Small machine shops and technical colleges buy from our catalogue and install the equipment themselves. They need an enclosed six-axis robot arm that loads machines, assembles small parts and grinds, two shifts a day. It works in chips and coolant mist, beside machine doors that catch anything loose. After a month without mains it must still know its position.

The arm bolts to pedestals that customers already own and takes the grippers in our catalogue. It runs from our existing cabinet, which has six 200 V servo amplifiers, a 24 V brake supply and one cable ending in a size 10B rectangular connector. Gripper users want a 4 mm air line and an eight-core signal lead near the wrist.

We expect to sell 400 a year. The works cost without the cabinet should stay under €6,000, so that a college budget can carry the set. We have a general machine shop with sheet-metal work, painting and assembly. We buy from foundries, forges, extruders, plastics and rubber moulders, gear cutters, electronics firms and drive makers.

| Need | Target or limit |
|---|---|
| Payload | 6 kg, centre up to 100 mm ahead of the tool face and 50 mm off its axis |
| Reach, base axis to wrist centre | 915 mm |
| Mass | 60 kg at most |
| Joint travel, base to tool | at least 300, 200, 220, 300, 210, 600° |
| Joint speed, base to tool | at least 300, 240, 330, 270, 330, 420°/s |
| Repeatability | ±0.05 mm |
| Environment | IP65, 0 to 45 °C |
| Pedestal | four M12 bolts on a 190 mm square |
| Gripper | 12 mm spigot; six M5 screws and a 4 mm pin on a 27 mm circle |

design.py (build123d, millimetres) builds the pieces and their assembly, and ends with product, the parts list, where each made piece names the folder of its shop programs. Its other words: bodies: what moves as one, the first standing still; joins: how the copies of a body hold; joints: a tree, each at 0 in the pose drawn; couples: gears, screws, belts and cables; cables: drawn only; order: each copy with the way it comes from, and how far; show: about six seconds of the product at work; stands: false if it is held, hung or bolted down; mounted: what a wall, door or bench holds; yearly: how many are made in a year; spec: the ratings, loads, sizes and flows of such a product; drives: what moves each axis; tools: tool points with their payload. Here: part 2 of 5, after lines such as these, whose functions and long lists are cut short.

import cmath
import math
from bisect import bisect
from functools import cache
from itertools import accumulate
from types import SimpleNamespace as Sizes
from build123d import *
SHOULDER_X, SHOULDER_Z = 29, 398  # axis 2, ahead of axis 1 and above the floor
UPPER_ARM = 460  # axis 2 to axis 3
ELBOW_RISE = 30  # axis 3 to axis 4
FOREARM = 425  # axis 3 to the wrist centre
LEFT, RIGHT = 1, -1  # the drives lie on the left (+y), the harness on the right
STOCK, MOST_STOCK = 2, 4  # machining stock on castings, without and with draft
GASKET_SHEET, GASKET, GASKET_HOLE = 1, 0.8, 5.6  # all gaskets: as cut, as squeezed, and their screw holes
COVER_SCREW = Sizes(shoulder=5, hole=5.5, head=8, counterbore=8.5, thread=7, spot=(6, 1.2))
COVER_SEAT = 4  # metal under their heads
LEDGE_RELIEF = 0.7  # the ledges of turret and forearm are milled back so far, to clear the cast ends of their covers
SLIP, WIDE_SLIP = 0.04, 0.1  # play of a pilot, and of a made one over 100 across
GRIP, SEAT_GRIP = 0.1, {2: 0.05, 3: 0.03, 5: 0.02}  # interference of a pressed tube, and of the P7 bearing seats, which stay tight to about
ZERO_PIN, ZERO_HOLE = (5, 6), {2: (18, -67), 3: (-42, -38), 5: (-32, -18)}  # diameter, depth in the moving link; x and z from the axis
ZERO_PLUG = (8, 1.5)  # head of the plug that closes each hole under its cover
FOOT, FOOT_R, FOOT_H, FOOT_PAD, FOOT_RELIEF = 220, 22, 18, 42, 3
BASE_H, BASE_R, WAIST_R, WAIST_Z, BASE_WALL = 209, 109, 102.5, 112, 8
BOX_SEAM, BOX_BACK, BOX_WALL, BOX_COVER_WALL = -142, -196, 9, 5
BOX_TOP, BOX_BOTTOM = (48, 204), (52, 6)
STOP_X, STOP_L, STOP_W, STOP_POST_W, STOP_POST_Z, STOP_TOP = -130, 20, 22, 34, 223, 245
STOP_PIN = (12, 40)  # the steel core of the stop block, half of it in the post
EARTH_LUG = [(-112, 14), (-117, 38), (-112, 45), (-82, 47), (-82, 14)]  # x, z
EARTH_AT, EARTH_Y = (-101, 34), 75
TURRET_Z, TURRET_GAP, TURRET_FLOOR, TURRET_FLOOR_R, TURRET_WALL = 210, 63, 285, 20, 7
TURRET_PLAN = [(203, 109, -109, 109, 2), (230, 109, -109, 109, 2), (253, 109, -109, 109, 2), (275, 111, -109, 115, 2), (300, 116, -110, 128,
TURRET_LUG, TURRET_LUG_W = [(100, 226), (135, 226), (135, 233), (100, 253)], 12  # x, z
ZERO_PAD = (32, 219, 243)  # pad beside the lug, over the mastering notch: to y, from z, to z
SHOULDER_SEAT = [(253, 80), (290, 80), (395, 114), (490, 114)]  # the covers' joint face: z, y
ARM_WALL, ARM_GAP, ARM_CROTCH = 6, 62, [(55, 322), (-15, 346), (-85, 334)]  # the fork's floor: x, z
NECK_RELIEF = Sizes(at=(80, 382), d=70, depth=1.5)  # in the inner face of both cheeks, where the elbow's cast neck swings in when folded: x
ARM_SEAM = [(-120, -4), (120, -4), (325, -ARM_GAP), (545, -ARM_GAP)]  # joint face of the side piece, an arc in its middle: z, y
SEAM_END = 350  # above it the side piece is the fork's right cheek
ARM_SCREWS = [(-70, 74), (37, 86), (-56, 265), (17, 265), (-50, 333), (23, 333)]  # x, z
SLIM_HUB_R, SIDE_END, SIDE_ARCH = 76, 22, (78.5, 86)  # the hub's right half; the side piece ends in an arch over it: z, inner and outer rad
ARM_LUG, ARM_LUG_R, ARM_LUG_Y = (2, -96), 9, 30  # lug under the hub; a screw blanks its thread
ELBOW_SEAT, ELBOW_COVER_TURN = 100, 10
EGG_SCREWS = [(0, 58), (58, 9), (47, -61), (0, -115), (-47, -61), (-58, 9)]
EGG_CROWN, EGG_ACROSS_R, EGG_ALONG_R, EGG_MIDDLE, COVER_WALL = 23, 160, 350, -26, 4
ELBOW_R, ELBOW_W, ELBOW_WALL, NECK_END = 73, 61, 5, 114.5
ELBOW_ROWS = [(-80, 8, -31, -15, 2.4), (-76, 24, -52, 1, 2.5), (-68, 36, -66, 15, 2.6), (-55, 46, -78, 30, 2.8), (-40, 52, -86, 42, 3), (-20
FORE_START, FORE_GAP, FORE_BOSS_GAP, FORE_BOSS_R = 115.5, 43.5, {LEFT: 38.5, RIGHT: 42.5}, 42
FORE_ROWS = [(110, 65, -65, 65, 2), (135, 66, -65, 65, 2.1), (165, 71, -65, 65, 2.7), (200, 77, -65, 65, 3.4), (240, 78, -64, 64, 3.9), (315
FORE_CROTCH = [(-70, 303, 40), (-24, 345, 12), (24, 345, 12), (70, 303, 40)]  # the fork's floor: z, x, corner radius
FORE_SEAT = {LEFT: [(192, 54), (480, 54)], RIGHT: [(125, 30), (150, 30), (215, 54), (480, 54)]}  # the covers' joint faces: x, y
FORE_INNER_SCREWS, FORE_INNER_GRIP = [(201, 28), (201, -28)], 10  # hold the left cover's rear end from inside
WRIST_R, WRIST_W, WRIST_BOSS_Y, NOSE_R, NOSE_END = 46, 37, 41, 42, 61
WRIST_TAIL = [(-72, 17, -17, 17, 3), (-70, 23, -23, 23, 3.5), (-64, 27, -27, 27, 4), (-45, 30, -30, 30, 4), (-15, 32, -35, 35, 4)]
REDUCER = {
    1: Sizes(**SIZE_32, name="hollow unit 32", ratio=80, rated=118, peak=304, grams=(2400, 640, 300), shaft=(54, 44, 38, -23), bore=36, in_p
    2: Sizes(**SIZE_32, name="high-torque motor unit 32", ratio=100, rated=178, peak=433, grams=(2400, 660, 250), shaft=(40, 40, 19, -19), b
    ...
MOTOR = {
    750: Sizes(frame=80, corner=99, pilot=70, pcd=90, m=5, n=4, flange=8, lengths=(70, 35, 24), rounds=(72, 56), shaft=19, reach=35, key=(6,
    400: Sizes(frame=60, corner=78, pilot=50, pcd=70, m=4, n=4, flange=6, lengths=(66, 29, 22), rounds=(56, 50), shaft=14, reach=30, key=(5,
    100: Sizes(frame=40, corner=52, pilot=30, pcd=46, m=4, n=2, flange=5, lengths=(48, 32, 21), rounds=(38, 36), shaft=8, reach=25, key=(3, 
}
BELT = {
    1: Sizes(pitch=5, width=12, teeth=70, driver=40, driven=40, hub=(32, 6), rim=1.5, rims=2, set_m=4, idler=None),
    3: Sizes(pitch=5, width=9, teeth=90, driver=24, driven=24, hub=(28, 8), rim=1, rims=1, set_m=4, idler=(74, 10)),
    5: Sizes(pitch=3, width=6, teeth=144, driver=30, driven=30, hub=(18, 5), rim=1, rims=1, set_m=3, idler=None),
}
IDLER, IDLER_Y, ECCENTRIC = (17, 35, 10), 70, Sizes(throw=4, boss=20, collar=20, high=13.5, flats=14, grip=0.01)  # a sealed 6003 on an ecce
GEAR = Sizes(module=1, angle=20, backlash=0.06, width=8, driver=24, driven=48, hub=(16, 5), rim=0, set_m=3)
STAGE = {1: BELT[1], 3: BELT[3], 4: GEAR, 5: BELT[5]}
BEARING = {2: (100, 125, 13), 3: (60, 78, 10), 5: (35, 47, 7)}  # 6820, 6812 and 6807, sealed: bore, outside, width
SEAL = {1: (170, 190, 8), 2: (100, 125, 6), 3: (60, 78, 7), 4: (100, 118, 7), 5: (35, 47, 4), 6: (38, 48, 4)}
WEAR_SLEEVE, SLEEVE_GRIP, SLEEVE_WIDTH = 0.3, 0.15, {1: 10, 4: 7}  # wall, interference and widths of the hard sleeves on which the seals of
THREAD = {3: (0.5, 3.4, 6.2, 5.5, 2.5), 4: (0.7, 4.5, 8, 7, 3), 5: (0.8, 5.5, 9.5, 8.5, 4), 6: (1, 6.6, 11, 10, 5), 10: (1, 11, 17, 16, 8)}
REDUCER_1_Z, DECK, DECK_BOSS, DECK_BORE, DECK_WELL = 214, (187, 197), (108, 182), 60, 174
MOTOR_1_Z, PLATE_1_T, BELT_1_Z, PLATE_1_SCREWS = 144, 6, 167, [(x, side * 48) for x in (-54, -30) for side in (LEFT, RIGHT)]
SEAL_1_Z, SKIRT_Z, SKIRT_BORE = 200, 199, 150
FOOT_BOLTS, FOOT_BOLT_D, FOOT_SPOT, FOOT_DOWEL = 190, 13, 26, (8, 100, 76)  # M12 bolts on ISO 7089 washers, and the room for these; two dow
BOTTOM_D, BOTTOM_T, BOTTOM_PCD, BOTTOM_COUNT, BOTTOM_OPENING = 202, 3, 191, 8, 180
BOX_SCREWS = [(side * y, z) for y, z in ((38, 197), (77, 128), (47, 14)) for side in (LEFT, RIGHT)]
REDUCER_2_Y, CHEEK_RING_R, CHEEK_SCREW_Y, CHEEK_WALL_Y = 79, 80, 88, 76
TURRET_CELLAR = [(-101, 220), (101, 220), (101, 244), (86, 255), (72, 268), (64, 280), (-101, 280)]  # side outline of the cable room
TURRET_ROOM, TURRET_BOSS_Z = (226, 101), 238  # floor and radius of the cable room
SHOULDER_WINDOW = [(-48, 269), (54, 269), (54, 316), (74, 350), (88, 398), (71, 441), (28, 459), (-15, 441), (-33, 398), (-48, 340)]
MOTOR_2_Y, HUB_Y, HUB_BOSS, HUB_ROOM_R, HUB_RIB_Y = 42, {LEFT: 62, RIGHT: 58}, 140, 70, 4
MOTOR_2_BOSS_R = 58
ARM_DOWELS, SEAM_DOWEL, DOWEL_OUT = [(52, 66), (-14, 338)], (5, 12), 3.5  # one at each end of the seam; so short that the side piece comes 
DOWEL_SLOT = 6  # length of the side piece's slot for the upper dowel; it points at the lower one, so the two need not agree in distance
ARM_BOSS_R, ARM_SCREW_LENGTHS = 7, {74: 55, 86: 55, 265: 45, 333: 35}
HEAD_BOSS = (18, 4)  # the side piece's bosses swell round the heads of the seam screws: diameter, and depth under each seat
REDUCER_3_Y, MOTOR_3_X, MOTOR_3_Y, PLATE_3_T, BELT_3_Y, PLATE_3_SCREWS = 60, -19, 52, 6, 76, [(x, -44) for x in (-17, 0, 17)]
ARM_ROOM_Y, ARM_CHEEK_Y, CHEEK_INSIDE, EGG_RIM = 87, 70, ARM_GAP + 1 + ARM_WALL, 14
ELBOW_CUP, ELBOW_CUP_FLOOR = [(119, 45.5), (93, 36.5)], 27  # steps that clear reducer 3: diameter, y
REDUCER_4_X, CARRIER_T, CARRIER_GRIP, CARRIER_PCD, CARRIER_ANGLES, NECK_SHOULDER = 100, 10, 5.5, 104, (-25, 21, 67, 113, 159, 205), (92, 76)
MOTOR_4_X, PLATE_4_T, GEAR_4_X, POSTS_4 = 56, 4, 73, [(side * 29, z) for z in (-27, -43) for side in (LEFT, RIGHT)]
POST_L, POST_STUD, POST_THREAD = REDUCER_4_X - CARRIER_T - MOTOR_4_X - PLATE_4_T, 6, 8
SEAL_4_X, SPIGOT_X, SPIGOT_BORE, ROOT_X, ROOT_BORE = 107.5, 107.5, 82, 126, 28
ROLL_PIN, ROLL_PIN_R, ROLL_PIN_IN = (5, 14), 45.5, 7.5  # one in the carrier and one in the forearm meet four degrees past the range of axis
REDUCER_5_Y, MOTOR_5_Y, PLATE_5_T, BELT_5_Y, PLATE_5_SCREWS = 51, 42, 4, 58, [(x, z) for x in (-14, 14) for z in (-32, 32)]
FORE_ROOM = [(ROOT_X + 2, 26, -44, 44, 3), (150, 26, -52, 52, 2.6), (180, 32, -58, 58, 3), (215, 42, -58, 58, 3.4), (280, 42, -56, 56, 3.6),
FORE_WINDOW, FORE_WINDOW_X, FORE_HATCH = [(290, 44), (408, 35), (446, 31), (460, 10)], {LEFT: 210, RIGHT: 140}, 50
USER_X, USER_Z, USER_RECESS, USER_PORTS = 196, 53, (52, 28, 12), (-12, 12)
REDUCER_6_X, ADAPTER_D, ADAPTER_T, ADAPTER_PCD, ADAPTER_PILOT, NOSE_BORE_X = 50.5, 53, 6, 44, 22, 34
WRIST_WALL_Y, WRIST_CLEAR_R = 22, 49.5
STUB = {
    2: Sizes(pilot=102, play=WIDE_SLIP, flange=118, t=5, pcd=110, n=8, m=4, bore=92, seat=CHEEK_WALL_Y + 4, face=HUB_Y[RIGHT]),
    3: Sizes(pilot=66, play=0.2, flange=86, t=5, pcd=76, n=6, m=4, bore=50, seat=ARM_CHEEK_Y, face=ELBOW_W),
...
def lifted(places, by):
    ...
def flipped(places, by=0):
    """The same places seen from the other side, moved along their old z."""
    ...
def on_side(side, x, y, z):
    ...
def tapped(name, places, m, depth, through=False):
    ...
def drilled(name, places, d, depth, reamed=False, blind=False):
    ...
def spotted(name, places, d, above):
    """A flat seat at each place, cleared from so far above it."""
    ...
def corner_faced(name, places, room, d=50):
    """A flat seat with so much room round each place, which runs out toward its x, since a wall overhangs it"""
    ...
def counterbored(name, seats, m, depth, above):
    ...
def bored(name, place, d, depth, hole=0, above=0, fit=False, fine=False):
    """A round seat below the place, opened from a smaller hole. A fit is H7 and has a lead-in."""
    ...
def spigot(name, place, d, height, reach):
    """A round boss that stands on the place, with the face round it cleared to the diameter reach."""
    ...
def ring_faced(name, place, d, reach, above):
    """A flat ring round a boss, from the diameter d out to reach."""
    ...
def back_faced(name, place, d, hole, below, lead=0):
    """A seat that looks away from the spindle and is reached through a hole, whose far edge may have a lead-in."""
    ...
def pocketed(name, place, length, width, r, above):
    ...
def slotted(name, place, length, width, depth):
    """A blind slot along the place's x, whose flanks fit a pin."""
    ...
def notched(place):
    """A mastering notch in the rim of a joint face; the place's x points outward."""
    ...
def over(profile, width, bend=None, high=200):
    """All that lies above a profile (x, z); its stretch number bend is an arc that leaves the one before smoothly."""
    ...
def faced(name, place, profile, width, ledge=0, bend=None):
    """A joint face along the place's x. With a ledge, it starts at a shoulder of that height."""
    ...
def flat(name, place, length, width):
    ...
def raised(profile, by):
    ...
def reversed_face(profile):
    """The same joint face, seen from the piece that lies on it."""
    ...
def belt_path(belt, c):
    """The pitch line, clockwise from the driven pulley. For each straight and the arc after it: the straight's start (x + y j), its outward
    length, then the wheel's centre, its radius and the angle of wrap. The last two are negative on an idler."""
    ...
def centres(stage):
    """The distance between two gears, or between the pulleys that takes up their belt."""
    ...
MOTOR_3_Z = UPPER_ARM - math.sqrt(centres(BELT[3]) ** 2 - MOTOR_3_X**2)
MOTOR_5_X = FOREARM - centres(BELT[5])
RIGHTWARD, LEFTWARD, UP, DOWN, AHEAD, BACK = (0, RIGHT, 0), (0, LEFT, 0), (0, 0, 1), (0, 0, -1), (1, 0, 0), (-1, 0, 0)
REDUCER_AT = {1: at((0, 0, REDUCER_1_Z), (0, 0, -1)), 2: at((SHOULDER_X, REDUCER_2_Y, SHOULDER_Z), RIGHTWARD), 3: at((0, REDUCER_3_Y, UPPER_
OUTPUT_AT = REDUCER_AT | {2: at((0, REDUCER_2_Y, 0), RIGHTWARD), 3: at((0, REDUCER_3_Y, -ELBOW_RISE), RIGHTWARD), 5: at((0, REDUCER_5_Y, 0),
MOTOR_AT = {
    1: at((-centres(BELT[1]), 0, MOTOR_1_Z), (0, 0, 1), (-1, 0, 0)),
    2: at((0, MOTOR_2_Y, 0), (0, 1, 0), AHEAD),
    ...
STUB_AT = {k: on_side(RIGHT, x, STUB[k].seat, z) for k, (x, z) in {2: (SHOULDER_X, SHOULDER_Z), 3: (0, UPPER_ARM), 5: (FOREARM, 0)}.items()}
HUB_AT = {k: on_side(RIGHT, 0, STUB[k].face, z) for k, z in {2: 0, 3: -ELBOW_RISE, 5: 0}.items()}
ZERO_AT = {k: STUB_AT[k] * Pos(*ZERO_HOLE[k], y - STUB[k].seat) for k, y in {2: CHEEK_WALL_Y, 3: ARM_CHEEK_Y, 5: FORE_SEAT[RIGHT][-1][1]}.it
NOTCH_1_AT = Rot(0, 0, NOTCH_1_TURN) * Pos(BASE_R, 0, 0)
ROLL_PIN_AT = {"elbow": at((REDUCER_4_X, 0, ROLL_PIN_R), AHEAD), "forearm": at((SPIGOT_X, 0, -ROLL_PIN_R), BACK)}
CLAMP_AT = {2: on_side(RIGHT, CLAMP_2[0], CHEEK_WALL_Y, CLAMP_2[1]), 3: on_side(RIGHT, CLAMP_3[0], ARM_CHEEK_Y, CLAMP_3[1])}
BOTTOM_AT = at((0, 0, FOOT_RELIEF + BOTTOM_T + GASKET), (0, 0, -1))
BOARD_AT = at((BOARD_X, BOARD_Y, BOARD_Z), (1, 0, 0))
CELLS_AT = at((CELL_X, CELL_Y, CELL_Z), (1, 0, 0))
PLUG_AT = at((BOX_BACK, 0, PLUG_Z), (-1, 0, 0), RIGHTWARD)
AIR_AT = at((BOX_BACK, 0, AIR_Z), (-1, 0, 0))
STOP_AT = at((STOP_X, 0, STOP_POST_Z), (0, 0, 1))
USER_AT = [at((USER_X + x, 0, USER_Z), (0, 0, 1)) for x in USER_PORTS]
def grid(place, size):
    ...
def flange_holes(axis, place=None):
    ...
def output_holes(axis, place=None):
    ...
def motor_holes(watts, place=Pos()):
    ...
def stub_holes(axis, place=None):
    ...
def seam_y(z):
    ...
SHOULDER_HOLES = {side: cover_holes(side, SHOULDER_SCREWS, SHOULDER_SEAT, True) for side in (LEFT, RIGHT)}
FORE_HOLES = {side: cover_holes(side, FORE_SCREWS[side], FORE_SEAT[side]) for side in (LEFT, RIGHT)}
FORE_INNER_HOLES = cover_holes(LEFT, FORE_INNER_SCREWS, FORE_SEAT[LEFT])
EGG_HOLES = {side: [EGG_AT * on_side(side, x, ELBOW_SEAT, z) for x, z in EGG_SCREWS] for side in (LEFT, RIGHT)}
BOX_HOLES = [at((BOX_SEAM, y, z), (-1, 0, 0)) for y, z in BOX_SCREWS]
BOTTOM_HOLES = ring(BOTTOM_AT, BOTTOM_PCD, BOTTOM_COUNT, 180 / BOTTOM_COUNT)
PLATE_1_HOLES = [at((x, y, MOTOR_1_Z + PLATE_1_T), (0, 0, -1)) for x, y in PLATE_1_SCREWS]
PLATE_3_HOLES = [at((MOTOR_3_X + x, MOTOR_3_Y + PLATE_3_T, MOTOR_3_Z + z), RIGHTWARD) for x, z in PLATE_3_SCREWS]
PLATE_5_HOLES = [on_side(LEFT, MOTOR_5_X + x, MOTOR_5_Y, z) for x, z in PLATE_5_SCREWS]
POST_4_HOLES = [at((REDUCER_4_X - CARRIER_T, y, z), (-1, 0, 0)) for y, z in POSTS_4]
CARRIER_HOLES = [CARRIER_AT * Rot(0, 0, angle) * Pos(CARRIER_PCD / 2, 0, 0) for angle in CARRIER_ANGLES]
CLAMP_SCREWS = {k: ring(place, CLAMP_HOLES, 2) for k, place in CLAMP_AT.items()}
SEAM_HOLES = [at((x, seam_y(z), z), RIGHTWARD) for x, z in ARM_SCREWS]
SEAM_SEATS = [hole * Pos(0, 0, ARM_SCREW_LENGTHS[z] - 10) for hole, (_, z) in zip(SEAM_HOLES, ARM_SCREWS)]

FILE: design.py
SEAM_DOWELS = [at((x, seam_y(z), z), RIGHTWARD) for x, z in ARM_DOWELS]
DOWEL_SLOT_AT = at(SEAM_DOWELS[1].position, LEFTWARD, (ARM_DOWELS[0][0] - ARM_DOWELS[1][0], 0, ARM_DOWELS[0][1] - ARM_DOWELS[1][1]))
LUG_SEAT = on_side(LEFT, ARM_LUG[0], ARM_LUG_Y - 4, ARM_LUG[1])
EARTH_POINT = on_side(RIGHT, EARTH_AT[0], EARTH_Y, EARTH_AT[1])
STUD_AT = {"base": at(EARTH_STUD["base"], BACK, (0, 2, 1)), "turret": at(EARTH_STUD["turret"], RIGHTWARD, DOWN), "forearm": at(EARTH_STUD["forearm"], RIGHTWARD, AHEAD)}  # x points along the lead
CLIP_POSTS = {side: at((CLIP_X, side * CLIP_Y, MOTOR_1_Z), DOWN, (0, side, 0)) for side in (LEFT, RIGHT)}
CLIP_AT = {side: post * Pos(0, 0, POST_L) for side, post in CLIP_POSTS.items()}
REDUCER_2_SEATS = flipped(flange_holes(2), REDUCER_2_Y - CHEEK_SCREW_Y)
OUTPUT_GRIP = {1: 12, 2: 10.5, 3: 7, 4: 9, 5: 4.5}  # metal under the heads of each output's screws
PLATE_HOLES = {1: PLATE_1_HOLES, 3: PLATE_3_HOLES, 4: POST_4_HOLES, 5: PLATE_5_HOLES}
CARRIER_SEATS = lifted(CARRIER_HOLES, CARRIER_GRIP)


def belt_plane(axis, level):
    """On the reducer's axis in the middle of the belt, with x toward the motor and z along its shaft."""
    reducer, motor = REDUCER_AT[axis].position, Plane(MOTOR_AT[axis])
    origin = reducer + motor.z_dir * (level - reducer.dot(motor.z_dir))
    way = motor.origin - origin
    return at(origin, motor.z_dir, way - motor.z_dir * way.dot(motor.z_dir))


def meshed(axis):
    """How far the driven and the driving wheel are turned, so that their teeth take each other or the belt's."""
    belt = STAGE[axis]
    if belt is GEAR:
        return 0, 180 / GEAR.driver
    *path, _ = belt_path(belt, centres(belt))
    _, normal, _, _, r, wrap = path[-1]
    s = sum(run + radius * angle for _, _, run, _, radius, angle in path) - r * wrap
    return math.degrees(path[0][1]) + 180 / belt.driven, math.degrees(normal - (belt.pitch / 2 - s) % belt.pitch / r)


def turned_with(place, other):
    return at(place.position, Plane(place).z_dir, Plane(other).x_dir)


BELT_AT = {axis: belt_plane(axis, level) for axis, level in {1: BELT_1_Z, 3: BELT_3_Y, 4: GEAR_4_X, 5: BELT_5_Y}.items()}
DRIVER_AT = {axis: place * Pos(centres(STAGE[axis]), 0, 0) * Rot(0, 0, meshed(axis)[1]) for axis, place in BELT_AT.items()}
DRIVEN_AT = {axis: place * Rot(0, 0, meshed(axis)[0]) * Rot(180, 0, 0) for axis, place in BELT_AT.items()}
ROTOR_AT = {axis: turned_with(place, DRIVER_AT.get(axis, place)) for axis, place in MOTOR_AT.items()}
INPUT_AT = {axis: turned_with(OUTPUT_AT[2] if axis == 2 else place, DRIVEN_AT.get(axis, ROTOR_AT[axis])) for axis, place in REDUCER_AT.items()}
PULLEY_AT = {axis: INPUT_AT[axis] * Pos(0, 0, REDUCER[axis].shaft[2]) * Rot(180 * (REDUCER[axis].shaft[2] < 0), 0, 0) for axis in TUBE}
IDLER_CENTRE = belt_path(BELT[3], centres(BELT[3]))[0][3]
ECCENTRIC_AT = BELT_AT[3] * Pos(IDLER_CENTRE.real, IDLER_CENTRE.imag, IDLER_Y - BELT_3_Y)
IDLER_AT = ECCENTRIC_AT * Pos(0, 0, BELT_3_Y - IDLER_Y + IDLER[2] / 2)
IDLER_HOLE = ECCENTRIC_AT * Pos(-ECCENTRIC.throw, 0, 0)


# ================================================================ castings
# Each link is cast as its skin, with stock on the joint faces, less its cored room; then it is machined.
def sided(side, x_dir):
    return at((0, 0, 0), (0, side, 0), x_dir)


def beyond(side, x_dir, profile, bend=None):
    return sided(side, x_dir) * over(profile, (-150, 150), bend)


def cast_seat(side, x_dir, seat):
    """Where a cover lies, as cast: stock on its joint face, and a drafted ledge at its end."""
    (u, h), *rest = raised(seat, STOCK)
    return beyond(side, x_dir, [(u + STOCK, h + 45), (u + STOCK + 1, h), *rest])


def milled_seat(seat):
    """Where a cover lies, as milled, with its ledge set back."""
    (u, h), *rest = seat
    return [(u - LEDGE_RELIEF, h), *rest]


def cover_taps(holes):
    """Blind threads for a cover's screws, each under the spot face on which the screw's shoulder lands."""
    d, deep = COVER_SCREW.spot
    spotted("shoulders of the cover screws", lifted(holes, -deep), d, 2 * deep)
    tapped("cover screws", lifted(holes, -deep), 4, COVER_SCREW.thread + 1.2)


def cover_bores(seats, above):
    spotted("screws", seats, COVER_SCREW.counterbore, above)
    drilled("screws", seats, COVER_SCREW.hole, COVER_SEAT + 1)


def stub_seat(axis, cast_hole, above):
    stub, wall = STUB[axis], STUB[axis].seat - STUB[axis].face
    bored(f"seat of stub {axis}", STUB_AT[axis], stub.flange + 1, 0, cast_hole, above)
    bored(f"pilot of stub {axis}", STUB_AT[axis], stub.pilot, wall, cast_hole, fit=True)
    if axis != 5:
        spotted("seat of the mastering plug", ZERO_AT[axis], ZERO_PLUG[0] + 2, STOCK + 1)
    drilled("mastering hole", ZERO_AT[axis], ZERO_PIN[0], -ZERO_AT[axis].position.Y - stub.face, reamed=True)


def hub_seats(axis, cast_hole):
    """In the right face of a moving link: the seats of lip seal, bearing and cable tube, and the mastering hole."""
    bored("seat of bearing and lip seal", HUB_AT[axis], BEARING[axis][1] - SEAT_GRIP[axis], SEAT_DEPTH[axis], cast_hole, fit=True)
    if axis in LINER:
        size = LINER[axis]
        depth, side = STUB[axis].face - SEAT_DEPTH[axis] - size.y, size.square + COLLAR_PLAY
        bored("seat of the cable tube", HUB_AT[axis] * Pos(0, 0, -SEAT_DEPTH[axis]), size.seat, depth + STOCK, cast_hole, fine=True)
        pocketed("seat of the cable tube's collar", HUB_AT[axis] * Pos(0, 0, size.y + size.head - size.collar - STUB[axis].face), side, side, COLLAR_POCKET_R, size.collar + 1)
    drilled("mastering hole", HUB_AT[axis] * Pos(*ZERO_HOLE[axis], 0), *ZERO_PIN, reamed=True, blind=True)


def earth_seat(link):
    spotted("seat of the earth terminal", STUD_AT[link], EARTH_BOSS + 2, STOCK + 1)
    tapped("earth stud", STUD_AT[link], 4, 8.5)


def clamp_seat(axis):
    pocketed("seat of the harness clamp", CLAMP_AT[axis], CLAMP_HOLES + 2 * CLAMP_END + 4, CLAMP_W + 4, 6, STOCK + 1)


def base_casting():
    half = FOOT / 2
    with BuildPart() as outside:
        with BuildSketch(Plane.XY.offset(-2 * MOST_STOCK)):
            RectangleRounded(FOOT + 2, FOOT, FOOT_R)
        extrude(amount=2 * FOOT_H)
        add(drafted(1 - half, half - 1, -FOOT_H, FOOT_H, half - FOOT_R), mode=Mode.INTERSECT)  # draft of the foot
        add(pedestal(0, FOOT_RELIEF, BASE_H + 2 * MOST_STOCK))
        add(drafted(-FOOT, FOOT, -STOCK, BASE_H + STOCK, half), mode=Mode.INTERSECT)
        add(shield(BOX_SEAM - 2 * MOST_STOCK, -40) & drafted(BOX_SEAM - STOCK, 0, -FOOT, 2 * FOOT, 84))
        add(drafted(STOP_X - STOP_L / 2, STOP_X + STOP_L / 2, BOX_TOP[1] - 2, STOP_POST_Z + STOCK, STOP_POST_W / 2) & block(-FOOT, 0, -STOP_POST_W / 2, STOP_POST_W / 2, 0, 300))
        add(block(STOP_X, -BASE_R + 4, -STOP_W / 2, STOP_W / 2, BOX_TOP[1] - 2, BASE_H - 1))
        add(funnel(EARTH_LUG[::-1], -50, -EARTH_Y - STOCK, 3))
    with BuildPart() as room:
        add(pedestal(BASE_WALL, FOOT_H + 2, DECK[0]))
        add(shield(BOX_SEAM - 3 * STOCK, -45, BOX_WALL) - rod(2 * BASE_R + 8, DECK[0], BASE_H))
        add(rod(BOTTOM_OPENING, -3 * STOCK, FOOT_H + 3))
        add([along(12, BOX_SEAM - 9, BOX_SEAM + 16, y, z) for y, z in BOX_SCREWS], mode=Mode.SUBTRACT)
        add([hole * rod(10, BOTTOM_AT.position.Z - FOOT_H - 1, 0) for hole in BOTTOM_HOLES], mode=Mode.SUBTRACT)
        x, y, z = EARTH_STUD["base"]
        add([STUD_AT["base"] * rod(EARTH_BOSS, -14, STOCK), block(x + 1, x + 14, y, y - 20, z - 5, z + 5)], mode=Mode.SUBTRACT)  # earth stud
        add(rod(DECK_BOSS[0], DECK_BOSS[1] - STOCK, DECK[1]), mode=Mode.SUBTRACT)
        add([post * rod(14, -40, STOCK) for post in PLATE_1_HOLES], mode=Mode.SUBTRACT)  # posts for the plate of motor 1
        add([block(PLATE_1_SCREWS[0][0], PLATE_1_SCREWS[-1][0], y - 4, y + 4, BELT_1_Z - 8, DECK[1]) for _, y in PLATE_1_SCREWS[:2]], mode=Mode.SUBTRACT)
        add(rod(DECK_BORE, DECK_BOSS[1] - 9, DECK[1] + 9))
        add(rod(DECK_WELL - 2 * STOCK, DECK[1] + STOCK, BASE_H + 3 * STOCK))
    return outside.part, room.part


def make_base():
    outside, room = base_casting()
    unit, top, under, well = REDUCER[1], at((0, 0, BASE_H), UP), at((0, 0, 0), DOWN), DECK_WELL - 2 * STOCK
    bolts = ring(at((0, 0, FOOT_H - STOCK), UP), FOOT_BOLTS * math.sqrt(2), 4, 45)
    with BuildPart() as base:
        add(outside - room)
        bored("top rim", top, 2 * BASE_R + 1, 0, well, MOST_STOCK)
        bored("seat of the lip seal", top, SEAL[1][1], BASE_H - SEAL_1_Z, well, fit=True)
        bored("deck", at((0, 0, DECK[1]), UP), DECK_WELL, 0, DECK_BORE, SEAL_1_Z - DECK[1])
        bored("pilot of output 1", at((0, 0, DECK[1]), UP), unit.out_d, DECK[1] - REDUCER_1_Z + unit.out_z, DECK_BORE, fit=True)
        back_faced("seat of the output screws", at((0, 0, DECK_BOSS[1]), UP), unit.out_pcd + 12, DECK_BORE, STOCK + 1)
        drilled("output screws", flipped(output_holes(1)), THREAD[unit.out_m][1], OUTPUT_GRIP[1] + STOCK)
        pocketed("top of the stop post", STOP_AT, STOP_L + 12, STOP_POST_W + 12, 10, STOCK + 1)
        drilled("stop pin", STOP_AT, STOP_PIN[0], STOP_PIN[1] / 2 + 0.6, reamed=True, blind=True)
        notched(NOTCH_1_AT * at((0, 0, BASE_H), UP))
        corner_faced("seats of the floor bolts", bolts, FOOT_SPOT)
        flat("foot", under, FOOT + 4, FOOT + 4)
        drilled("floor bolts", grid(under, (FOOT_BOLTS, FOOT_BOLTS)), FOOT_BOLT_D, FOOT_H + 1)
        pocketed("relief between the corner pads", [under * Rot(0, 0, turn) * Pos(0, 0, -FOOT_RELIEF) for turn in (0, 90)], FOOT + 30, FOOT - 2 * FOOT_PAD, 10, FOOT_RELIEF)
        bored("seat of the bottom plate", BOTTOM_AT, BOTTOM_D + 1, 0, BOTTOM_OPENING, BOTTOM_AT.position.Z)
        cover_taps(BOTTOM_HOLES)
        spotted("seats of the motor plate", PLATE_1_HOLES, 16, STOCK + 1)
        tapped("motor plate screws", PLATE_1_HOLES, 5, 12)
        drilled("dowel holes", [under * Pos(side * FOOT_DOWEL[1], -side * FOOT_DOWEL[2], 0) for side in (LEFT, RIGHT)], FOOT_DOWEL[0], 10, reamed=True, blind=True)
        flat("joint face of the rear cover", at((BOX_SEAM, 0, BOX_TOP[1] / 2 + 3), BACK, UP), 206, 172)
        cover_taps(BOX_HOLES)
        earth_seat("base")
        spotted("earth point", EARTH_POINT, 12, STOCK + 1)
        tapped("earth screw", EARTH_POINT, 5, 8)
    return base.part


def rear_cover_casting():
    face, wall = BOX_SEAM - GASKET, BOX_BACK + 8
    outside = shield(BOX_BACK - STOCK, face + STOCK, 0, 1.2) - box_scoop()
    with BuildPart() as room:
        add(shield(wall, face + 2 * STOCK, BOX_COVER_WALL, 1.2) - box_scoop(BOX_COVER_WALL))
        add([along(14, BOX_BACK, face + 9, y, z) for y, z in BOX_SCREWS], mode=Mode.SUBTRACT)
        add([hole * rod(13, -13, 0) for hole in grid(PLUG_AT, PLUG_SCREWS)], mode=Mode.SUBTRACT)  # bosses that keep the connector's threads blind
        add([post * rod(9, -30, STOCK) for post in grid(BOARD_AT, BOARD_HOLES)], mode=Mode.SUBTRACT)
        add(CELLS_AT * block(-CELL_STRAP / 2 - 12, CELL_STRAP / 2 + 5, -6, 6, -30, STOCK), mode=Mode.SUBTRACT)  # bed of the cells, and ribs at their ends
        add([CELLS_AT * block(2 - CELL_D, CELL_D - 2, end * (CELL_ROOM / 2 - STOCK), end * (CELL_ROOM / 2 + 5), -30, CELL_PAD[2]) for end in (1, -1)], mode=Mode.SUBTRACT)
    return outside.solid(), room.part


def make_rear_cover():
    outside, room = rear_cover_casting()
    middle = BOX_TOP[1] / 2 + 3
    with BuildPart() as cover:
        add(outside - room)
        flat("joint face", at((BOX_SEAM - GASKET, 0, middle), AHEAD, UP), 206, 172)
        drilled("screws", flipped(BOX_HOLES, GASKET), COVER_SCREW.hole, COVER_SEAT)
        spotted("posts of the board", grid(BOARD_AT, BOARD_HOLES), 11, STOCK + 1)
        tapped("board screws", grid(BOARD_AT, BOARD_HOLES), 3, 8)
        pocketed("bed of the cells", CELLS_AT, CELL_STRAP + 10, 18, 3, STOCK + 1)
        pocketed("between the ribs", CELLS_AT, 2 * CELL_D + 3, CELL_ROOM, 3, CELL_PAD[2] + 1)
        tapped("cell strap screws", ring(CELLS_AT, CELL_STRAP, 2), 4, 9)
        flat("back", at((BOX_BACK, 0, middle - 15), BACK, UP), 176, 172)
        spotted("screws", lifted(BOX_HOLES, GASKET + COVER_SEAT), COVER_SCREW.counterbore, BOX_SEAM - BOX_BACK - COVER_SEAT)
        pocketed("cut-out of the connector", PLUG_AT * Pos(0, 0, -9), *PLUG_CUTOUT, 4, 10)
        tapped("connector screws", grid(PLUG_AT, PLUG_SCREWS), 4, 8)
        tapped("air inlet", AIR_AT, 10, 8, through=True)
    return cover.part


def shoulder_window(side, y0, y1):
    return funnel(SHOULDER_WINDOW, side * y0, side * y1, 10)


def turret_casting():
    unit, shoulder = REDUCER[2], dict(x=SHOULDER_X, z=SHOULDER_Z)
    with BuildPart() as outside:
        add(turret_skin() & drafted(-FOOT, FOOT, TURRET_Z - STOCK, 500, BASE_R))
        add(rod(SEAL[1][0] + 2 * STOCK, SKIRT_Z - 2 * MOST_STOCK, TURRET_Z + 2) & drafted(-FOOT, FOOT, SKIRT_Z - STOCK, 500, SEAL[1][0] / 2))
        add(prism(TURRET_LUG, -TURRET_LUG_W / 2, TURRET_LUG_W / 2, 3))
        add(drafted(90, BASE_R - 1, *ZERO_PAD[1:], ZERO_PAD[0]) & block(0, FOOT, 0, ZERO_PAD[0], 0, 300))  # it runs out toward the parting
        add([cast_seat(side, UP, SHOULDER_SEAT) for side in (LEFT, RIGHT)], mode=Mode.SUBTRACT)
    with BuildPart() as room:
        add(rod(2 * TURRET_ROOM[1], TURRET_ROOM[0], TURRET_FLOOR - TURRET_WALL) & prism(TURRET_CELLAR, -TURRET_GAP - 5, TURRET_GAP + 5))
        add(rod(2 * TURRET_ROOM[1] - 1, TURRET_ROOM[0], TURRET_CELLAR[2][1]))
        add(rod(unit.od + 2, TURRET_Z, TURRET_BOSS_Z), mode=Mode.SUBTRACT)
        add(rod(unit.body - 2 * STOCK, TURRET_Z - 9, TURRET_BOSS_Z + 5))
        add(rod(SKIRT_BORE - 2 * STOCK, SKIRT_Z - 3 * STOCK, REDUCER_1_Z - STOCK))
        for side in (LEFT, RIGHT):
            cheek = shoulder_window(side, TURRET_GAP - 9, 125) - turret_gap(TURRET_WALL)
            if side == LEFT:  # the ring that carries reducer 2
                add(cheek - across(2 * CHEEK_RING_R, 50, 130, **shoulder))
            else:
                add(cheek - block(-99, 99, 0, -CHEEK_WALL_Y - STOCK, CLAMP_2[1] - 10, 480) - STUD_AT["turret"] * rod(EARTH_BOSS, -5, STOCK) - STUB_AT[2] * rod(STUB[2].flange + 7, -9, STOCK))
        add(across(unit.body - 2 * STOCK, 60, 125, **shoulder))
        add(across(unit.od + 4, 60, REDUCER_2_Y - STOCK, **shoulder))
        add(across(STUB[2].pilot - 2 * STOCK, -60, -90, **shoulder))
        add(turret_gap())
    return outside.part, room.part


def make_turret():
    outside, room = turret_casting()
    unit, bore, seat = REDUCER[2], REDUCER[2].body - 2 * STOCK, SHOULDER_SEAT[-1][1]
    with BuildPart() as turret:
        add(outside - room)
        bored("end of the skirt", at((0, 0, SKIRT_Z), DOWN), SEAL[1][0] + 6, 0, SKIRT_BORE - 2 * STOCK, MOST_STOCK)
        spigot("skirt for the wear sleeve", at((0, 0, TURRET_Z), DOWN), SEAL[1][0] - 2 * WEAR_SLEEVE + SLEEVE_GRIP, TURRET_Z - SKIRT_Z, 2 * BASE_R + 2)
        notched(NOTCH_1_AT * at((0, 0, TURRET_Z), DOWN))
        bored("seat of reducer 1", REDUCER_AT[1], SKIRT_BORE, 0, bore, REDUCER_1_Z - SKIRT_Z)
        bored("pilot of reducer 1", REDUCER_AT[1], unit.body, TURRET_BOSS_Z - REDUCER_1_Z + 1, bore, fit=True)
        tapped("reducer 1 screws", flange_holes(1), unit.m, 11)
        for side in (LEFT, RIGHT):
            faced("joint face of the cover", sided(side, UP), milled_seat(SHOULDER_SEAT), (-118, 118), ledge=32)
            cover_taps(SHOULDER_HOLES[side])
        bored("pilot of reducer 2", on_side(LEFT, SHOULDER_X, REDUCER_2_Y - STOCK - 1, SHOULDER_Z), unit.body, 0, bore, seat - REDUCER_2_Y + STOCK + 1, fine=True)
        back_faced("seat of reducer 2", on_side(LEFT, SHOULDER_X, REDUCER_2_Y, SHOULDER_Z), unit.od + 2, unit.body, STOCK + 2, lead=1)
        counterbored("reducer 2 screws", REDUCER_2_SEATS, unit.m, CHEEK_SCREW_Y - REDUCER_2_Y, seat - CHEEK_SCREW_Y + 1)
        stub_seat(2, STUB[2].pilot - 2 * STOCK, seat - STUB[2].seat + 1)
        tapped("stub 2 screws", stub_holes(2), STUB[2].m, 8.2)
        clamp_seat(2)
        tapped("harness clamp screws", CLAMP_SCREWS[2], 4, 8.5)
        earth_seat("turret")
    return turret.part


def shoulder_cover_casting(side):
    seat = raised(SHOULDER_SEAT, GASKET - STOCK)
    outside = turret_skin() & beyond(side, UP, [(seat[0][0] + 0.3, seat[0][1]), *seat[1:]]) & prism([(-150, 0), (150, 0), (150, 600), (-150, 600)], 0, side * 150)
    outside -= sided(side, UP) * Solid.extrude(Face(Wire.make_polygon([(200, -150, 60), (seat[0][0] + 0.3, -150, 60), (seat[0][0] + 0.3, -150, seat[0][1]), (seat[0][0] + 1.5, -150, 140), (200, -150, 140)])), (0, 300, 0))
    room = body(TURRET_PLAN, COVER_WALL, UPRIGHT) & shoulder_window(side, 70, 140)
    return outside.solid(), room.solid()


def make_shoulder_cover(side):
    outside, room = shoulder_cover_casting(side)
    with BuildPart() as cover:
        add(outside - room)
        faced("joint face", sided(-side, UP), reversed_face(raised([(250, SHOULDER_SEAT[0][1]), *SHOULDER_SEAT[1:]], GASKET)), (-118, 118))
        cover_bores(lifted(SHOULDER_HOLES[side], GASKET + COVER_SEAT), 24)
    return cover.part


def make_left_shoulder_cover():
    return make_shoulder_cover(LEFT)


def make_right_shoulder_cover():
    return make_shoulder_cover(RIGHT)


def seam_from(z):
    return [(z, seam_y(z)), *ARM_SEAM[1:3], (SEAM_END, -ARM_GAP)]


def seam_boss(x, z, y0, y1):
    """A screw boss of the upper arm, tied to the nearer wall."""
    return across(2 * ARM_BOSS_R, y0, y1, x, z) + block(x, x + math.copysign(30, x + 20), y0, y1, z - ARM_BOSS_R + 1, z + ARM_BOSS_R - 1)


@cache
def arm_room():
    with BuildPart() as room:
        add(arm_skin(ARM_WALL) & block(-99, 99, -ARM_ROOM_Y, ARM_ROOM_Y, -99, 540))
        add(block(-99, 99, -70, 70, -99, SIDE_END + ARM_WALL) - across(2 * HUB_ROOM_R, -70, 70), mode=Mode.SUBTRACT)
        add([arm_gap(ARM_WALL), scoop_relief(ARM_WALL - 0.5)], mode=Mode.SUBTRACT)
        add([seam_boss(x, z, -ARM_ROOM_Y - 1, seam_y(z) + 20) for x, z in ARM_SCREWS + ARM_DOWELS[:1]], mode=Mode.SUBTRACT)
        add(across(2 * ARM_BOSS_R, -ARM_GAP - ARM_WALL, 20 - ARM_GAP, *ARM_DOWELS[1]), mode=Mode.SUBTRACT)
    return room.part


def egg_pad(side):
    return EGG_AT * slab(egg(), [(side * 72, -1.2), (side * (ELBOW_SEAT + 9), 0)])


def egg_window(side):
    return EGG_AT * slab(egg(), [(side * (ARM_ROOM_Y - 6), EGG_RIM), (side * (ELBOW_SEAT + 25), EGG_RIM + 1)])

def arm_outside(side):
    """The upper arm's skin with the elbow cover's pad of one side."""
    with BuildPart() as outside:
        add(arm_skin())
        add(list(arm_bevels()), mode=Mode.SUBTRACT)
        add(egg_pad(side))
        add(block(-99, 99, side * (ELBOW_SEAT + STOCK), side * 130, 300, 560), mode=Mode.SUBTRACT)
    return outside.part


def neck_relief(side, face):
    x, z = NECK_RELIEF.at
    bored("relief for the neck of the elbow", at((x, side * face, z), (0, -side, 0)), NECK_RELIEF.d, NECK_RELIEF.depth, above=1)


def upper_arm_casting():
    """The body's outside, and what the cores take from it. It has the whole hub, so it stays in the turret when the side piece is off."""
    unit, elbow, (x, z) = REDUCER[3], dict(z=UPPER_ARM), ARM_LUG
    slim_hub = barrel(SLIM_HUB_R, HUB_Y[RIGHT] + STOCK + 1, 1) & block(-99, 99, -70, 0, -99, 99)
    with BuildPart() as outside:
        add(arm_outside(LEFT))
        add([slim_hub, across(HUB_BOSS, 40, HUB_Y[LEFT] + STOCK + 0.2)])
        add(funnel([(x - ARM_LUG_R, z - ARM_LUG_R), (x + ARM_LUG_R, z - ARM_LUG_R), (x + 2 * ARM_LUG_R, -70), (x - 2 * ARM_LUG_R, -70)], -8, ARM_LUG_Y, ARM_LUG_R - 1))
    with BuildPart() as room:
        add(arm_room())
        add(across(2 * SIDE_ARCH[1], -70, HUB_RIB_Y) - across(2 * HUB_ROOM_R, SEAT_DEPTH[2] + 5 - HUB_Y[RIGHT], HUB_RIB_Y), mode=Mode.SUBTRACT)  # the arch lies on this rib
        add(across(BEARING[2][1] - 6, -90, -20))
        add(across(2 * MOTOR_2_BOSS_R, MOTOR_2_Y - STOCK, 70), mode=Mode.SUBTRACT)
        add(across(unit.od + 2, 60, CHEEK_INSIDE, **elbow), mode=Mode.SUBTRACT)
        add(block(MOTOR_3_X - 26, MOTOR_3_X + 26, MOTOR_3_Y + PLATE_3_T - STOCK, 95, MOTOR_3_Z - 56, MOTOR_3_Z - 30), mode=Mode.SUBTRACT)  # ledge for motor 3
        add(IDLER_HOLE * rod(ECCENTRIC.boss, -ARM_WALL, STOCK), mode=Mode.SUBTRACT)  # boss of the idler
        add(scoop_relief())
        add(egg_window(LEFT))
        add(across(unit.body - 2 * STOCK, 50, ARM_ROOM_Y - 9, **elbow))
        add(across(MOTOR[750].pilot - 2 * STOCK, 30, 90))
        add(arm_gap(far=120) - across(unit.od + 2, REDUCER_3_Y - STOCK, 70, **elbow) + across(unit.body - 2 * STOCK, 50, 70, **elbow))
        add(beyond(RIGHT, UP, raised(reversed_face(ARM_SEAM), STOCK), 1) - slim_hub)
    return outside.part, room.part


def make_upper_arm_body():
    outside, room = upper_arm_casting()
    two, three, pilot = REDUCER[2], REDUCER[3], MOTOR[750].pilot
    wall = REDUCER_2_Y - two.out_z - MOTOR_2_Y
    with BuildPart() as arm:
        add(outside - room)
        bored("right hub face", HUB_AT[2], 2 * SLIM_HUB_R + 2, 0, BEARING[2][1] - 6, STOCK + 2)
        hub_seats(2, BEARING[2][1] - 6)
        ring_faced("joint face round the hub", at((0, seam_y(0), 0), RIGHTWARD), 2 * SLIM_HUB_R + 3, 2 * ARM_SEAM[1][0] - 1, STOCK + 1)
        faced("joint face of the side piece", sided(RIGHT, UP), reversed_face(seam_from(SLIM_HUB_R + 4)), (-92, 92), ledge=STOCK + 1, bend=1)
        sloping = lifted([hole for hole, (_, z) in zip(SEAM_HOLES, ARM_SCREWS) if ARM_SEAM[1][0] < z < ARM_SEAM[2][0]], -2)
        spotted("flats for the screws on the slope", sloping, 8, 5)
        tapped("side piece screws", SEAM_HOLES[:2] + sloping + SEAM_HOLES[4:], 6, 12)
        drilled("dowels", SEAM_DOWELS, SEAM_DOWEL[0], SEAM_DOWEL[1] - DOWEL_OUT + 0.5, reamed=True, blind=True)
        bored("seat of motor 2", at((0, MOTOR_2_Y, 0), RIGHTWARD), MOTOR[750].corner + 3, 0, pilot - 2 * STOCK, STOCK + 1)
        bored("pilot of motor 2", at((0, MOTOR_2_Y, 0), RIGHTWARD), pilot, wall + 6, pilot - 2 * STOCK, fit=True)
        spotted("heads of the output screws", lifted(output_holes(2), OUTPUT_GRIP[2]), THREAD[two.out_m][2], 7)
        bored("seat of reducer 3", REDUCER_AT[3], three.od + 4, 0, three.body - 2 * STOCK, STOCK + 1)
        neck_relief(LEFT, ARM_GAP + 1)
        bored("pilot of reducer 3", REDUCER_AT[3], three.body, CHEEK_INSIDE - REDUCER_3_Y + 1, three.body - 2 * STOCK, fit=True)
        tapped("reducer 3 screws", flange_holes(3), three.m, CHEEK_INSIDE - REDUCER_3_Y, through=True)
        pocketed("ledge for motor 3", at((MOTOR_3_X, MOTOR_3_Y + PLATE_3_T, MOTOR_3_Z - 43), RIGHTWARD), 58, 40, 10, STOCK + 1)
        tapped("motor plate 3 screws", PLATE_3_HOLES, 5, 9.5)
        flat("joint face of the elbow cover", at((-10, ELBOW_SEAT, 435), (0, 1, 0), UP), 220, 160)
        cover_taps(EGG_HOLES[LEFT])
        spotted("seat of the idler", IDLER_HOLE, ECCENTRIC.boss + 2, STOCK + 1)
        tapped("idler screw", IDLER_HOLE, 5, IDLER_Y - ARM_GAP - 1, through=True)
        bored("left hub face", on_side(LEFT, 0, HUB_Y[LEFT], 0), HUB_BOSS + 2, 0, pilot - 2 * STOCK, STOCK + 1)
        bored("pilot of output 2", on_side(LEFT, 0, HUB_Y[LEFT], 0), two.out_d, HUB_Y[LEFT] - REDUCER_2_Y + two.out_z, pilot - 2 * STOCK, fit=True)
        drilled("output 2 screws", flipped(output_holes(2)), THREAD[two.out_m][1], OUTPUT_GRIP[2])
        tapped("motor 2 screws", lifted(motor_holes(750, MOTOR_AT[2]), wall), 5, wall, through=True)
        spotted("lug screw", LUG_SEAT, THREAD[4][2], 5)
        tapped("lug screw", LUG_SEAT, 4, 9.5)
    return arm.part


def side_piece_casting():
    outside = arm_outside(RIGHT) & drafted(-150, 150, SIDE_END - 15, 600, ARM_GAP)
    with BuildPart() as room:
        add(arm_room())
        add([seat * rod(HEAD_BOSS[0], -HEAD_BOSS[1], 20) for seat in SEAM_SEATS], mode=Mode.SUBTRACT)
        add(across(2 * SIDE_ARCH[1], -70, 70), mode=Mode.SUBTRACT)
        add([across(2 * SIDE_ARCH[0], -70, 70), block(-99, 99, -70, 70, 0, SIDE_END)])
        add(block(-99, 99, -ARM_GAP, -ARM_CHEEK_Y - STOCK, CLAMP_3[1] - 12, 540), mode=Mode.SUBTRACT)
        add(egg_window(RIGHT))
        add(across(STUB[3].pilot - 2 * STOCK, -50, -78, z=UPPER_ARM))
        add(beyond(LEFT, UP, raised(ARM_SEAM, STOCK), 1))
    return outside.solid(), room.part


def make_upper_arm_side_piece():
    outside, room = side_piece_casting()
    with BuildPart() as arm:
        add(outside - room)
        flat("joint face of the elbow cover", at((-10, -ELBOW_SEAT, 435), RIGHTWARD, UP), 220, 160)
        cover_taps(EGG_HOLES[RIGHT])
        stub_seat(3, STUB[3].pilot - 2 * STOCK, STOCK + 1)
        tapped("stub 3 screws", stub_holes(3), STUB[3].m, ARM_CHEEK_Y - ARM_GAP + STOCK, through=True)
        clamp_seat(3)
        tapped("harness clamp screws", CLAMP_SCREWS[3], 4, 6.5)
        for length in sorted(set(ARM_SCREW_LENGTHS.values())):
            counterbored(f"screws M6 x {length}", [seat for seat, (_, z) in zip(SEAM_SEATS, ARM_SCREWS) if ARM_SCREW_LENGTHS[z] == length], 6, length - 9.5, 16)
        faced("joint face", sided(LEFT, UP), seam_from(SIDE_END - 2), (-92, 92), bend=1)
        faced("inner face of the cheek", sided(LEFT, UP), [(SEAM_END - 5, -ARM_GAP), ARM_SEAM[-1]], (-92, 92), ledge=STOCK + 1)
        neck_relief(RIGHT, ARM_GAP)
        drilled("lower dowel", flipped(SEAM_DOWELS[:1]), SEAM_DOWEL[0], DOWEL_OUT + 1, reamed=True, blind=True)
        slotted("upper dowel", DOWEL_SLOT_AT, DOWEL_SLOT, SEAM_DOWEL[0] + SLIP / 2, DOWEL_OUT + 1)
    return arm.part


def elbow_cover_casting():
    outside = slab(egg(), [(-STOCK, -0.1), (3, 0.1), (8, 1), (15, 5), (28, 20)]) & egg_dome()
    room = slab(egg(), [(-2 * STOCK, EGG_RIM - 1), (EGG_CROWN, EGG_RIM)]) & egg_dome(COVER_WALL)
    room -= [across(THREAD[4][2] + 7, -3 * STOCK, EGG_CROWN, x, z) for x, z in EGG_SCREWS]  # wall round the counterbores
    return outside.solid(), room.solid()


def make_elbow_cover():
    outside, room = elbow_cover_casting()
    with BuildPart() as cover:
        add(outside - room)
        flat("joint face", at((0, 0, EGG_MIDDLE), RIGHTWARD, UP), 200, 140)
        cover_bores([on_side(LEFT, x, COVER_SEAT, z) for x, z in EGG_SCREWS], 14)
    return cover.part


def elbow_casting():
    elbow, neck, bearing = dict(z=-ELBOW_RISE), SEAL[4][1], BEARING[3]
    with BuildPart() as outside:
        add(body(ELBOW_ROWS) & drafted(-99, NECK_END + STOCK, -150, 150, 65))
        add(barrel(ELBOW_R, ELBOW_W + STOCK, 4, -ELBOW_RISE))
    with BuildPart() as room:
        add(body([(x + ELBOW_WALL * (x < -50), *rest) for x, *rest in ELBOW_ROWS[1:]], ELBOW_WALL) & block(-99, NECK_SHOULDER[1], -99, 99, -150, 99))
        add(barrel(ELBOW_R - ELBOW_WALL, ELBOW_W - 7, 8, -ELBOW_RISE))
        add([across(d + 10, y, 70, **elbow) for (d, _), y in zip(ELBOW_CUP, (ELBOW_CUP[0][1] - 5, ELBOW_CUP_FLOOR - STOCK))], mode=Mode.SUBTRACT)
        add(across(bearing[1] + 16, -70, -LINER[3].y, **elbow), mode=Mode.SUBTRACT)
        add(HUB_AT[3] * Pos(*ZERO_HOLE[3], 0) * rod(26, -ZERO_PIN[1] - 5, 0), mode=Mode.SUBTRACT)  # keeps the mastering hole blind
        add([across(d - 2 * STOCK, y + STOCK, ELBOW_W + 2 * STOCK, **elbow) for d, y in ELBOW_CUP])
        add(across(34, 0, 50, **elbow))
        add(across(LINER[3].seat - 2 * STOCK, -ELBOW_W - 2 * STOCK, -30, **elbow))
        add(along(NECK_SHOULDER[0], 60, 100))
        add(along(neck + 1.5, 50, REDUCER_4_X - CARRIER_T + STOCK + 1) & block(0, 99, -36, 36, -70, -10))  # lets motor 4 pass
        add(along(neck - 2 * STOCK, REDUCER_4_X - CARRIER_T + STOCK, NECK_END + 3 * STOCK))
    return outside.part, room.part


def make_elbow_housing():
    outside, room = elbow_casting()
    unit, hole, end = REDUCER[3], LINER[3].seat - 2 * STOCK, at((NECK_END, 0, 0), AHEAD)
    left = lambda y: on_side(LEFT, 0, y, -ELBOW_RISE)
    with BuildPart() as elbow:
        add(outside - room)
        bored("left face", left(ELBOW_W), 2 * ELBOW_R + 1, 0, ELBOW_CUP[0][0] - 2 * STOCK, STOCK + 1)
        bored("room for the flange of reducer 3", left(ELBOW_W), ELBOW_CUP[0][0], ELBOW_W - ELBOW_CUP[0][1], ELBOW_CUP[1][0] - 2 * STOCK)
        bored("room for its body", left(ELBOW_CUP[0][1]), ELBOW_CUP[1][0], ELBOW_CUP[0][1] - ELBOW_CUP[1][1], 34)
        bored("pilot of output 3", left(ELBOW_CUP[1][1]), unit.out_d, ELBOW_CUP[1][1] - REDUCER_3_Y + unit.out_z, 34, fit=True)
        drilled("output screws", flipped(output_holes(3)), THREAD[unit.out_m][1], OUTPUT_GRIP[3] + STOCK)
        bored("right face", HUB_AT[3], 2 * ELBOW_R + 1, 0, hole, STOCK + 1)
        hub_seats(3, hole)
        bored("seat of the output screws", at((0, ELBOW_CUP_FLOOR, -ELBOW_RISE), RIGHTWARD), unit.out_pcd + 11, 0, 34, STOCK + 1)
        bored("end of the neck", end, 140, 0, SEAL[4][1] - 2 * STOCK, MOST_STOCK)
        bored("seat of carrier and lip seal", end, SEAL[4][1], NECK_END - REDUCER_4_X + CARRIER_T, NECK_SHOULDER[0], fit=True)
        tapped("carrier screws", CARRIER_HOLES, 4, 9)
        notched(at((NECK_END, 0, FORE_ROWS[0][3]), AHEAD, UP))
    return elbow.part


def fore_window(side, y0, y1, to=None):
    half = [(FORE_WINDOW_X[side], FORE_WINDOW[0][1])] + ([(to, FORE_WINDOW[0][1] - 2)] if to else FORE_WINDOW)
    return funnel([(x, -z) for x, z in half] + half[::-1], side * y0, side * y1, 8)


def forearm_casting():
    unit, wrist = REDUCER[5], dict(x=FOREARM)
    with BuildPart() as outside:
        add(forearm_skin() & drafted(FORE_START - STOCK, 500, -99, 99, 65))
        add(along(SEAL[4][0] + 2 * STOCK, SPIGOT_X - 2 * MOST_STOCK, FORE_START) & drafted(SPIGOT_X - STOCK, 500, -99, 99, 52))
        add([cast_seat(side, AHEAD, FORE_SEAT[side]) for side in (LEFT, RIGHT)], mode=Mode.SUBTRACT)
    with BuildPart() as room:
        add(body(FORE_ROOM, count=24))
        add(body(FORE_ROWS[:5], 7, count=8) & block(ROOT_X + 3, FORE_SEAT[LEFT][0][0] - 5, 0, 80, -48, 48))
        add([fore_window(side, 15, 85, FORE_CROTCH[1][1] - 9) for side in (LEFT, RIGHT)])
        add(forearm_gap(5), mode=Mode.SUBTRACT)
        add([block(MOTOR_5_X - 24, MOTOR_5_X + 24, MOTOR_5_Y - 11, MOTOR_5_Y + STOCK, way * 23, way * 60) for way in (1, -1)], mode=Mode.SUBTRACT)  # ledges for motor 5
        add(prism([(USER_X - 32, USER_Z - 9), (USER_X + 32, USER_Z - 9), (USER_X + 32, 70), (USER_X - 32, 70)], -19, 19, 4), mode=Mode.SUBTRACT)
        add(along(ROOT_BORE - 2 * STOCK, SPIGOT_X, ROOT_X + 9))
        add(along(SPIGOT_BORE - 2 * STOCK, SPIGOT_X - 3 * STOCK, REDUCER_4_X + REDUCER[4].out_z - 3 - STOCK))
        add(along(FORE_HATCH - 2 * STOCK, FORE_CROTCH[1][1] - 25, FORE_CROTCH[1][1] + 9))
        add(forearm_gap() - [across(2 * FORE_BOSS_R, side * FORE_BOSS_GAP[side], side * 50, **wrist) for side in (LEFT, RIGHT)])
        add(across(unit.body - 2 * STOCK, 0, 70, **wrist))
        add(across(STUB[5].pilot - 2 * STOCK, 0, -70, **wrist))
    return outside.part, room.part


def make_forearm():
    outside, room = forearm_casting()
    four, five, seat = REDUCER[4], REDUCER[5], FORE_SEAT[LEFT][0][1]
    output, root = REDUCER_4_X + four.out_z, lambda x: at((x, 0, 0), BACK)
    flange_seat = on_side(LEFT, FOREARM, REDUCER_5_Y - five.flange, 0)
    with BuildPart() as arm:
        add(outside - room)
        for side in (LEFT, RIGHT):
            faced("joint face of the cover", sided(side, AHEAD), milled_seat(FORE_SEAT[side]), (-66, 66), ledge=24 if side == LEFT else 38)
            cover_taps(FORE_HOLES[side])
        drilled("inner screws of the left cover", FORE_INNER_HOLES, COVER_SCREW.hole, FORE_INNER_GRIP)
        spotted("inner screws of the left cover", flipped(FORE_INNER_HOLES, -FORE_INNER_GRIP), COVER_SCREW.counterbore, 12)
        tapped("earth stud", STUD_AT["forearm"], 4, 8.5)
        bored("seat of reducer 5", flange_seat, five.od + 1, 0, five.body - 2 * STOCK, seat - flange_seat.position.Y)
        bored("pilot of reducer 5", flange_seat, five.body, flange_seat.position.Y - FORE_BOSS_GAP[LEFT] + 1, five.body - 2 * STOCK, fit=True)
        tapped("reducer 5 screws", flipped(flange_holes(5), five.flange), five.m, flange_seat.position.Y - FORE_BOSS_GAP[LEFT], through=True)
        pocketed("ledges for motor 5", on_side(LEFT, MOTOR_5_X, MOTOR_5_Y, 0), 60, 82, 5, STOCK + 1)
        tapped("motor plate 5 screws", PLATE_5_HOLES, 4, 11, through=True)
        stub_seat(5, STUB[5].pilot - 2 * STOCK, seat - STUB[5].seat)
        tapped("stub 5 screws", stub_holes(5), STUB[5].m, STUB[5].seat - FORE_BOSS_GAP[RIGHT], through=True)
        bored("end of the spigot", root(SPIGOT_X), SEAL[4][0] + 6, 0, SPIGOT_BORE - 2 * STOCK, MOST_STOCK)
        spigot("spigot for the wear sleeve", root(FORE_START), SEAL[4][0] - 2 * WEAR_SLEEVE + SLEEVE_GRIP, FORE_START - SPIGOT_X, 134)
        notched(at((FORE_START, 0, FORE_ROWS[0][3]), BACK, UP))
        drilled("stop pin of axis 4", ROLL_PIN_AT["forearm"], ROLL_PIN[0], ROLL_PIN_IN + 0.6, reamed=True, blind=True)
        bored("room for reducer 4", root(SPIGOT_X), SPIGOT_BORE, output - 3 - SPIGOT_X, ROOT_BORE - 2 * STOCK)
        bored("pilot of output 4", root(output - 3), four.out_d, 3, ROOT_BORE - 2 * STOCK, fit=True)
        bored("seat of the cable tube's collar", root(output), TUBE_COLLAR[0] + 0.4, TUBE_COLLAR[1], ROOT_BORE - 2 * STOCK)
        bored("seat of the cable tube", root(output + TUBE_COLLAR[1]), ROOT_BORE, ROOT_X + STOCK + 1 - output - TUBE_COLLAR[1], ROOT_BORE - 2 * STOCK, fit=True)
        back_faced("seat of the output screws", root(ROOT_X), four.out_pcd + 8, ROOT_BORE, STOCK + 1)
        drilled("output screws", flipped(output_holes(4)), THREAD[four.out_m][1], OUTPUT_GRIP[4])
        pocketed("recess of the user's outlets", at((USER_X, 0, USER_Z), UP), *USER_RECESS, 13)
        tapped("user's outlets", USER_AT, 10, 9, through=True)
        spotted("seat of the hatch plug", at((FORE_CROTCH[1][1] - 7, 0, 0), AHEAD), FORE_HATCH, 8)
    return arm.part


def forearm_cover_casting(side):
    (u, h), *rest = raised(FORE_SEAT[side], GASKET - STOCK)
    lid = sided(side, AHEAD) * Solid.extrude(Face(Wire.make_polygon([(x, -99, z) for x, z in [(u + 0.3, h), *rest, (rest[-1][0], 99), (u + 1.6, 99)]])), (0, 198, 0))
    room = body([(x, half - COVER_WALL, low + 5, high - 5, n) for x, half, low, high, n in FORE_ROWS[:-3]], count=16) & fore_window(side, 15, 85)
    return (forearm_skin() & lid).solid(), room.solid()


def make_forearm_cover(side):
    outside, room = forearm_cover_casting(side)
    with BuildPart() as cover:
        add(outside - room)
        faced("joint face", sided(-side, AHEAD), reversed_face(raised(FORE_SEAT[side], GASKET)), (-66, 66))
        cover_bores(lifted(FORE_HOLES[side], GASKET + COVER_SEAT), 16)
        if side == LEFT:
            cover_taps(flipped(FORE_INNER_HOLES, GASKET))
    return cover.part


def make_left_forearm_cover():
    return make_forearm_cover(LEFT)


def make_right_forearm_cover():
    return make_forearm_cover(RIGHT)


def wrist_casting():
    with BuildPart() as outside:
        add(barrel(WRIST_R, WRIST_W + STOCK, 4))
        add(HUB_AT[5] * spun([(0, -6), (FORE_BOSS_R - 0.2, -6), (FORE_BOSS_R - 0.5, STOCK), (0, STOCK)]))  # boss for the lip seal
        add(along(2 * NOSE_R, 0, NOSE_END + 2 * MOST_STOCK) & drafted(2, NOSE_END + STOCK, -99, 99, NOSE_R))
        add(body(WRIST_TAIL, count=10) & drafted(WRIST_TAIL[0][0] + 0.5, 0, -99, 99, WRIST_TAIL[0][1]))
    with BuildPart() as room:
        add(body([(-66, 24, -24, 24, 3.2), *WRIST_TAIL[3:], (0, 32, -35, 35, 4)], 4, count=6))
        add(prism([(-20, -25), (40, -25), (40, 25), (-20, 25)], -26, 26, 4))
        add(across(2 * WRIST_R - 20, WRIST_WALL_Y, 45), mode=Mode.SUBTRACT)
        add(across(BEARING[5][1] + 2 * STOCK, -LINER[5].y, -45), mode=Mode.SUBTRACT)  # floor under the cable tube's collar
        add(along(REDUCER[6].body - 2 * STOCK + 1, NOSE_BORE_X - 1, NOSE_END + 3 * STOCK))
        add(along(REDUCER[6].od - 2 * STOCK, REDUCER_6_X + STOCK, NOSE_END + 3 * STOCK))
        add(across(LINER[5].seat - 2 * STOCK, -20, -WRIST_BOSS_Y - 2 * STOCK))
        add(across(18, 0, NOSE_R + 2))
    return outside.part, room.part
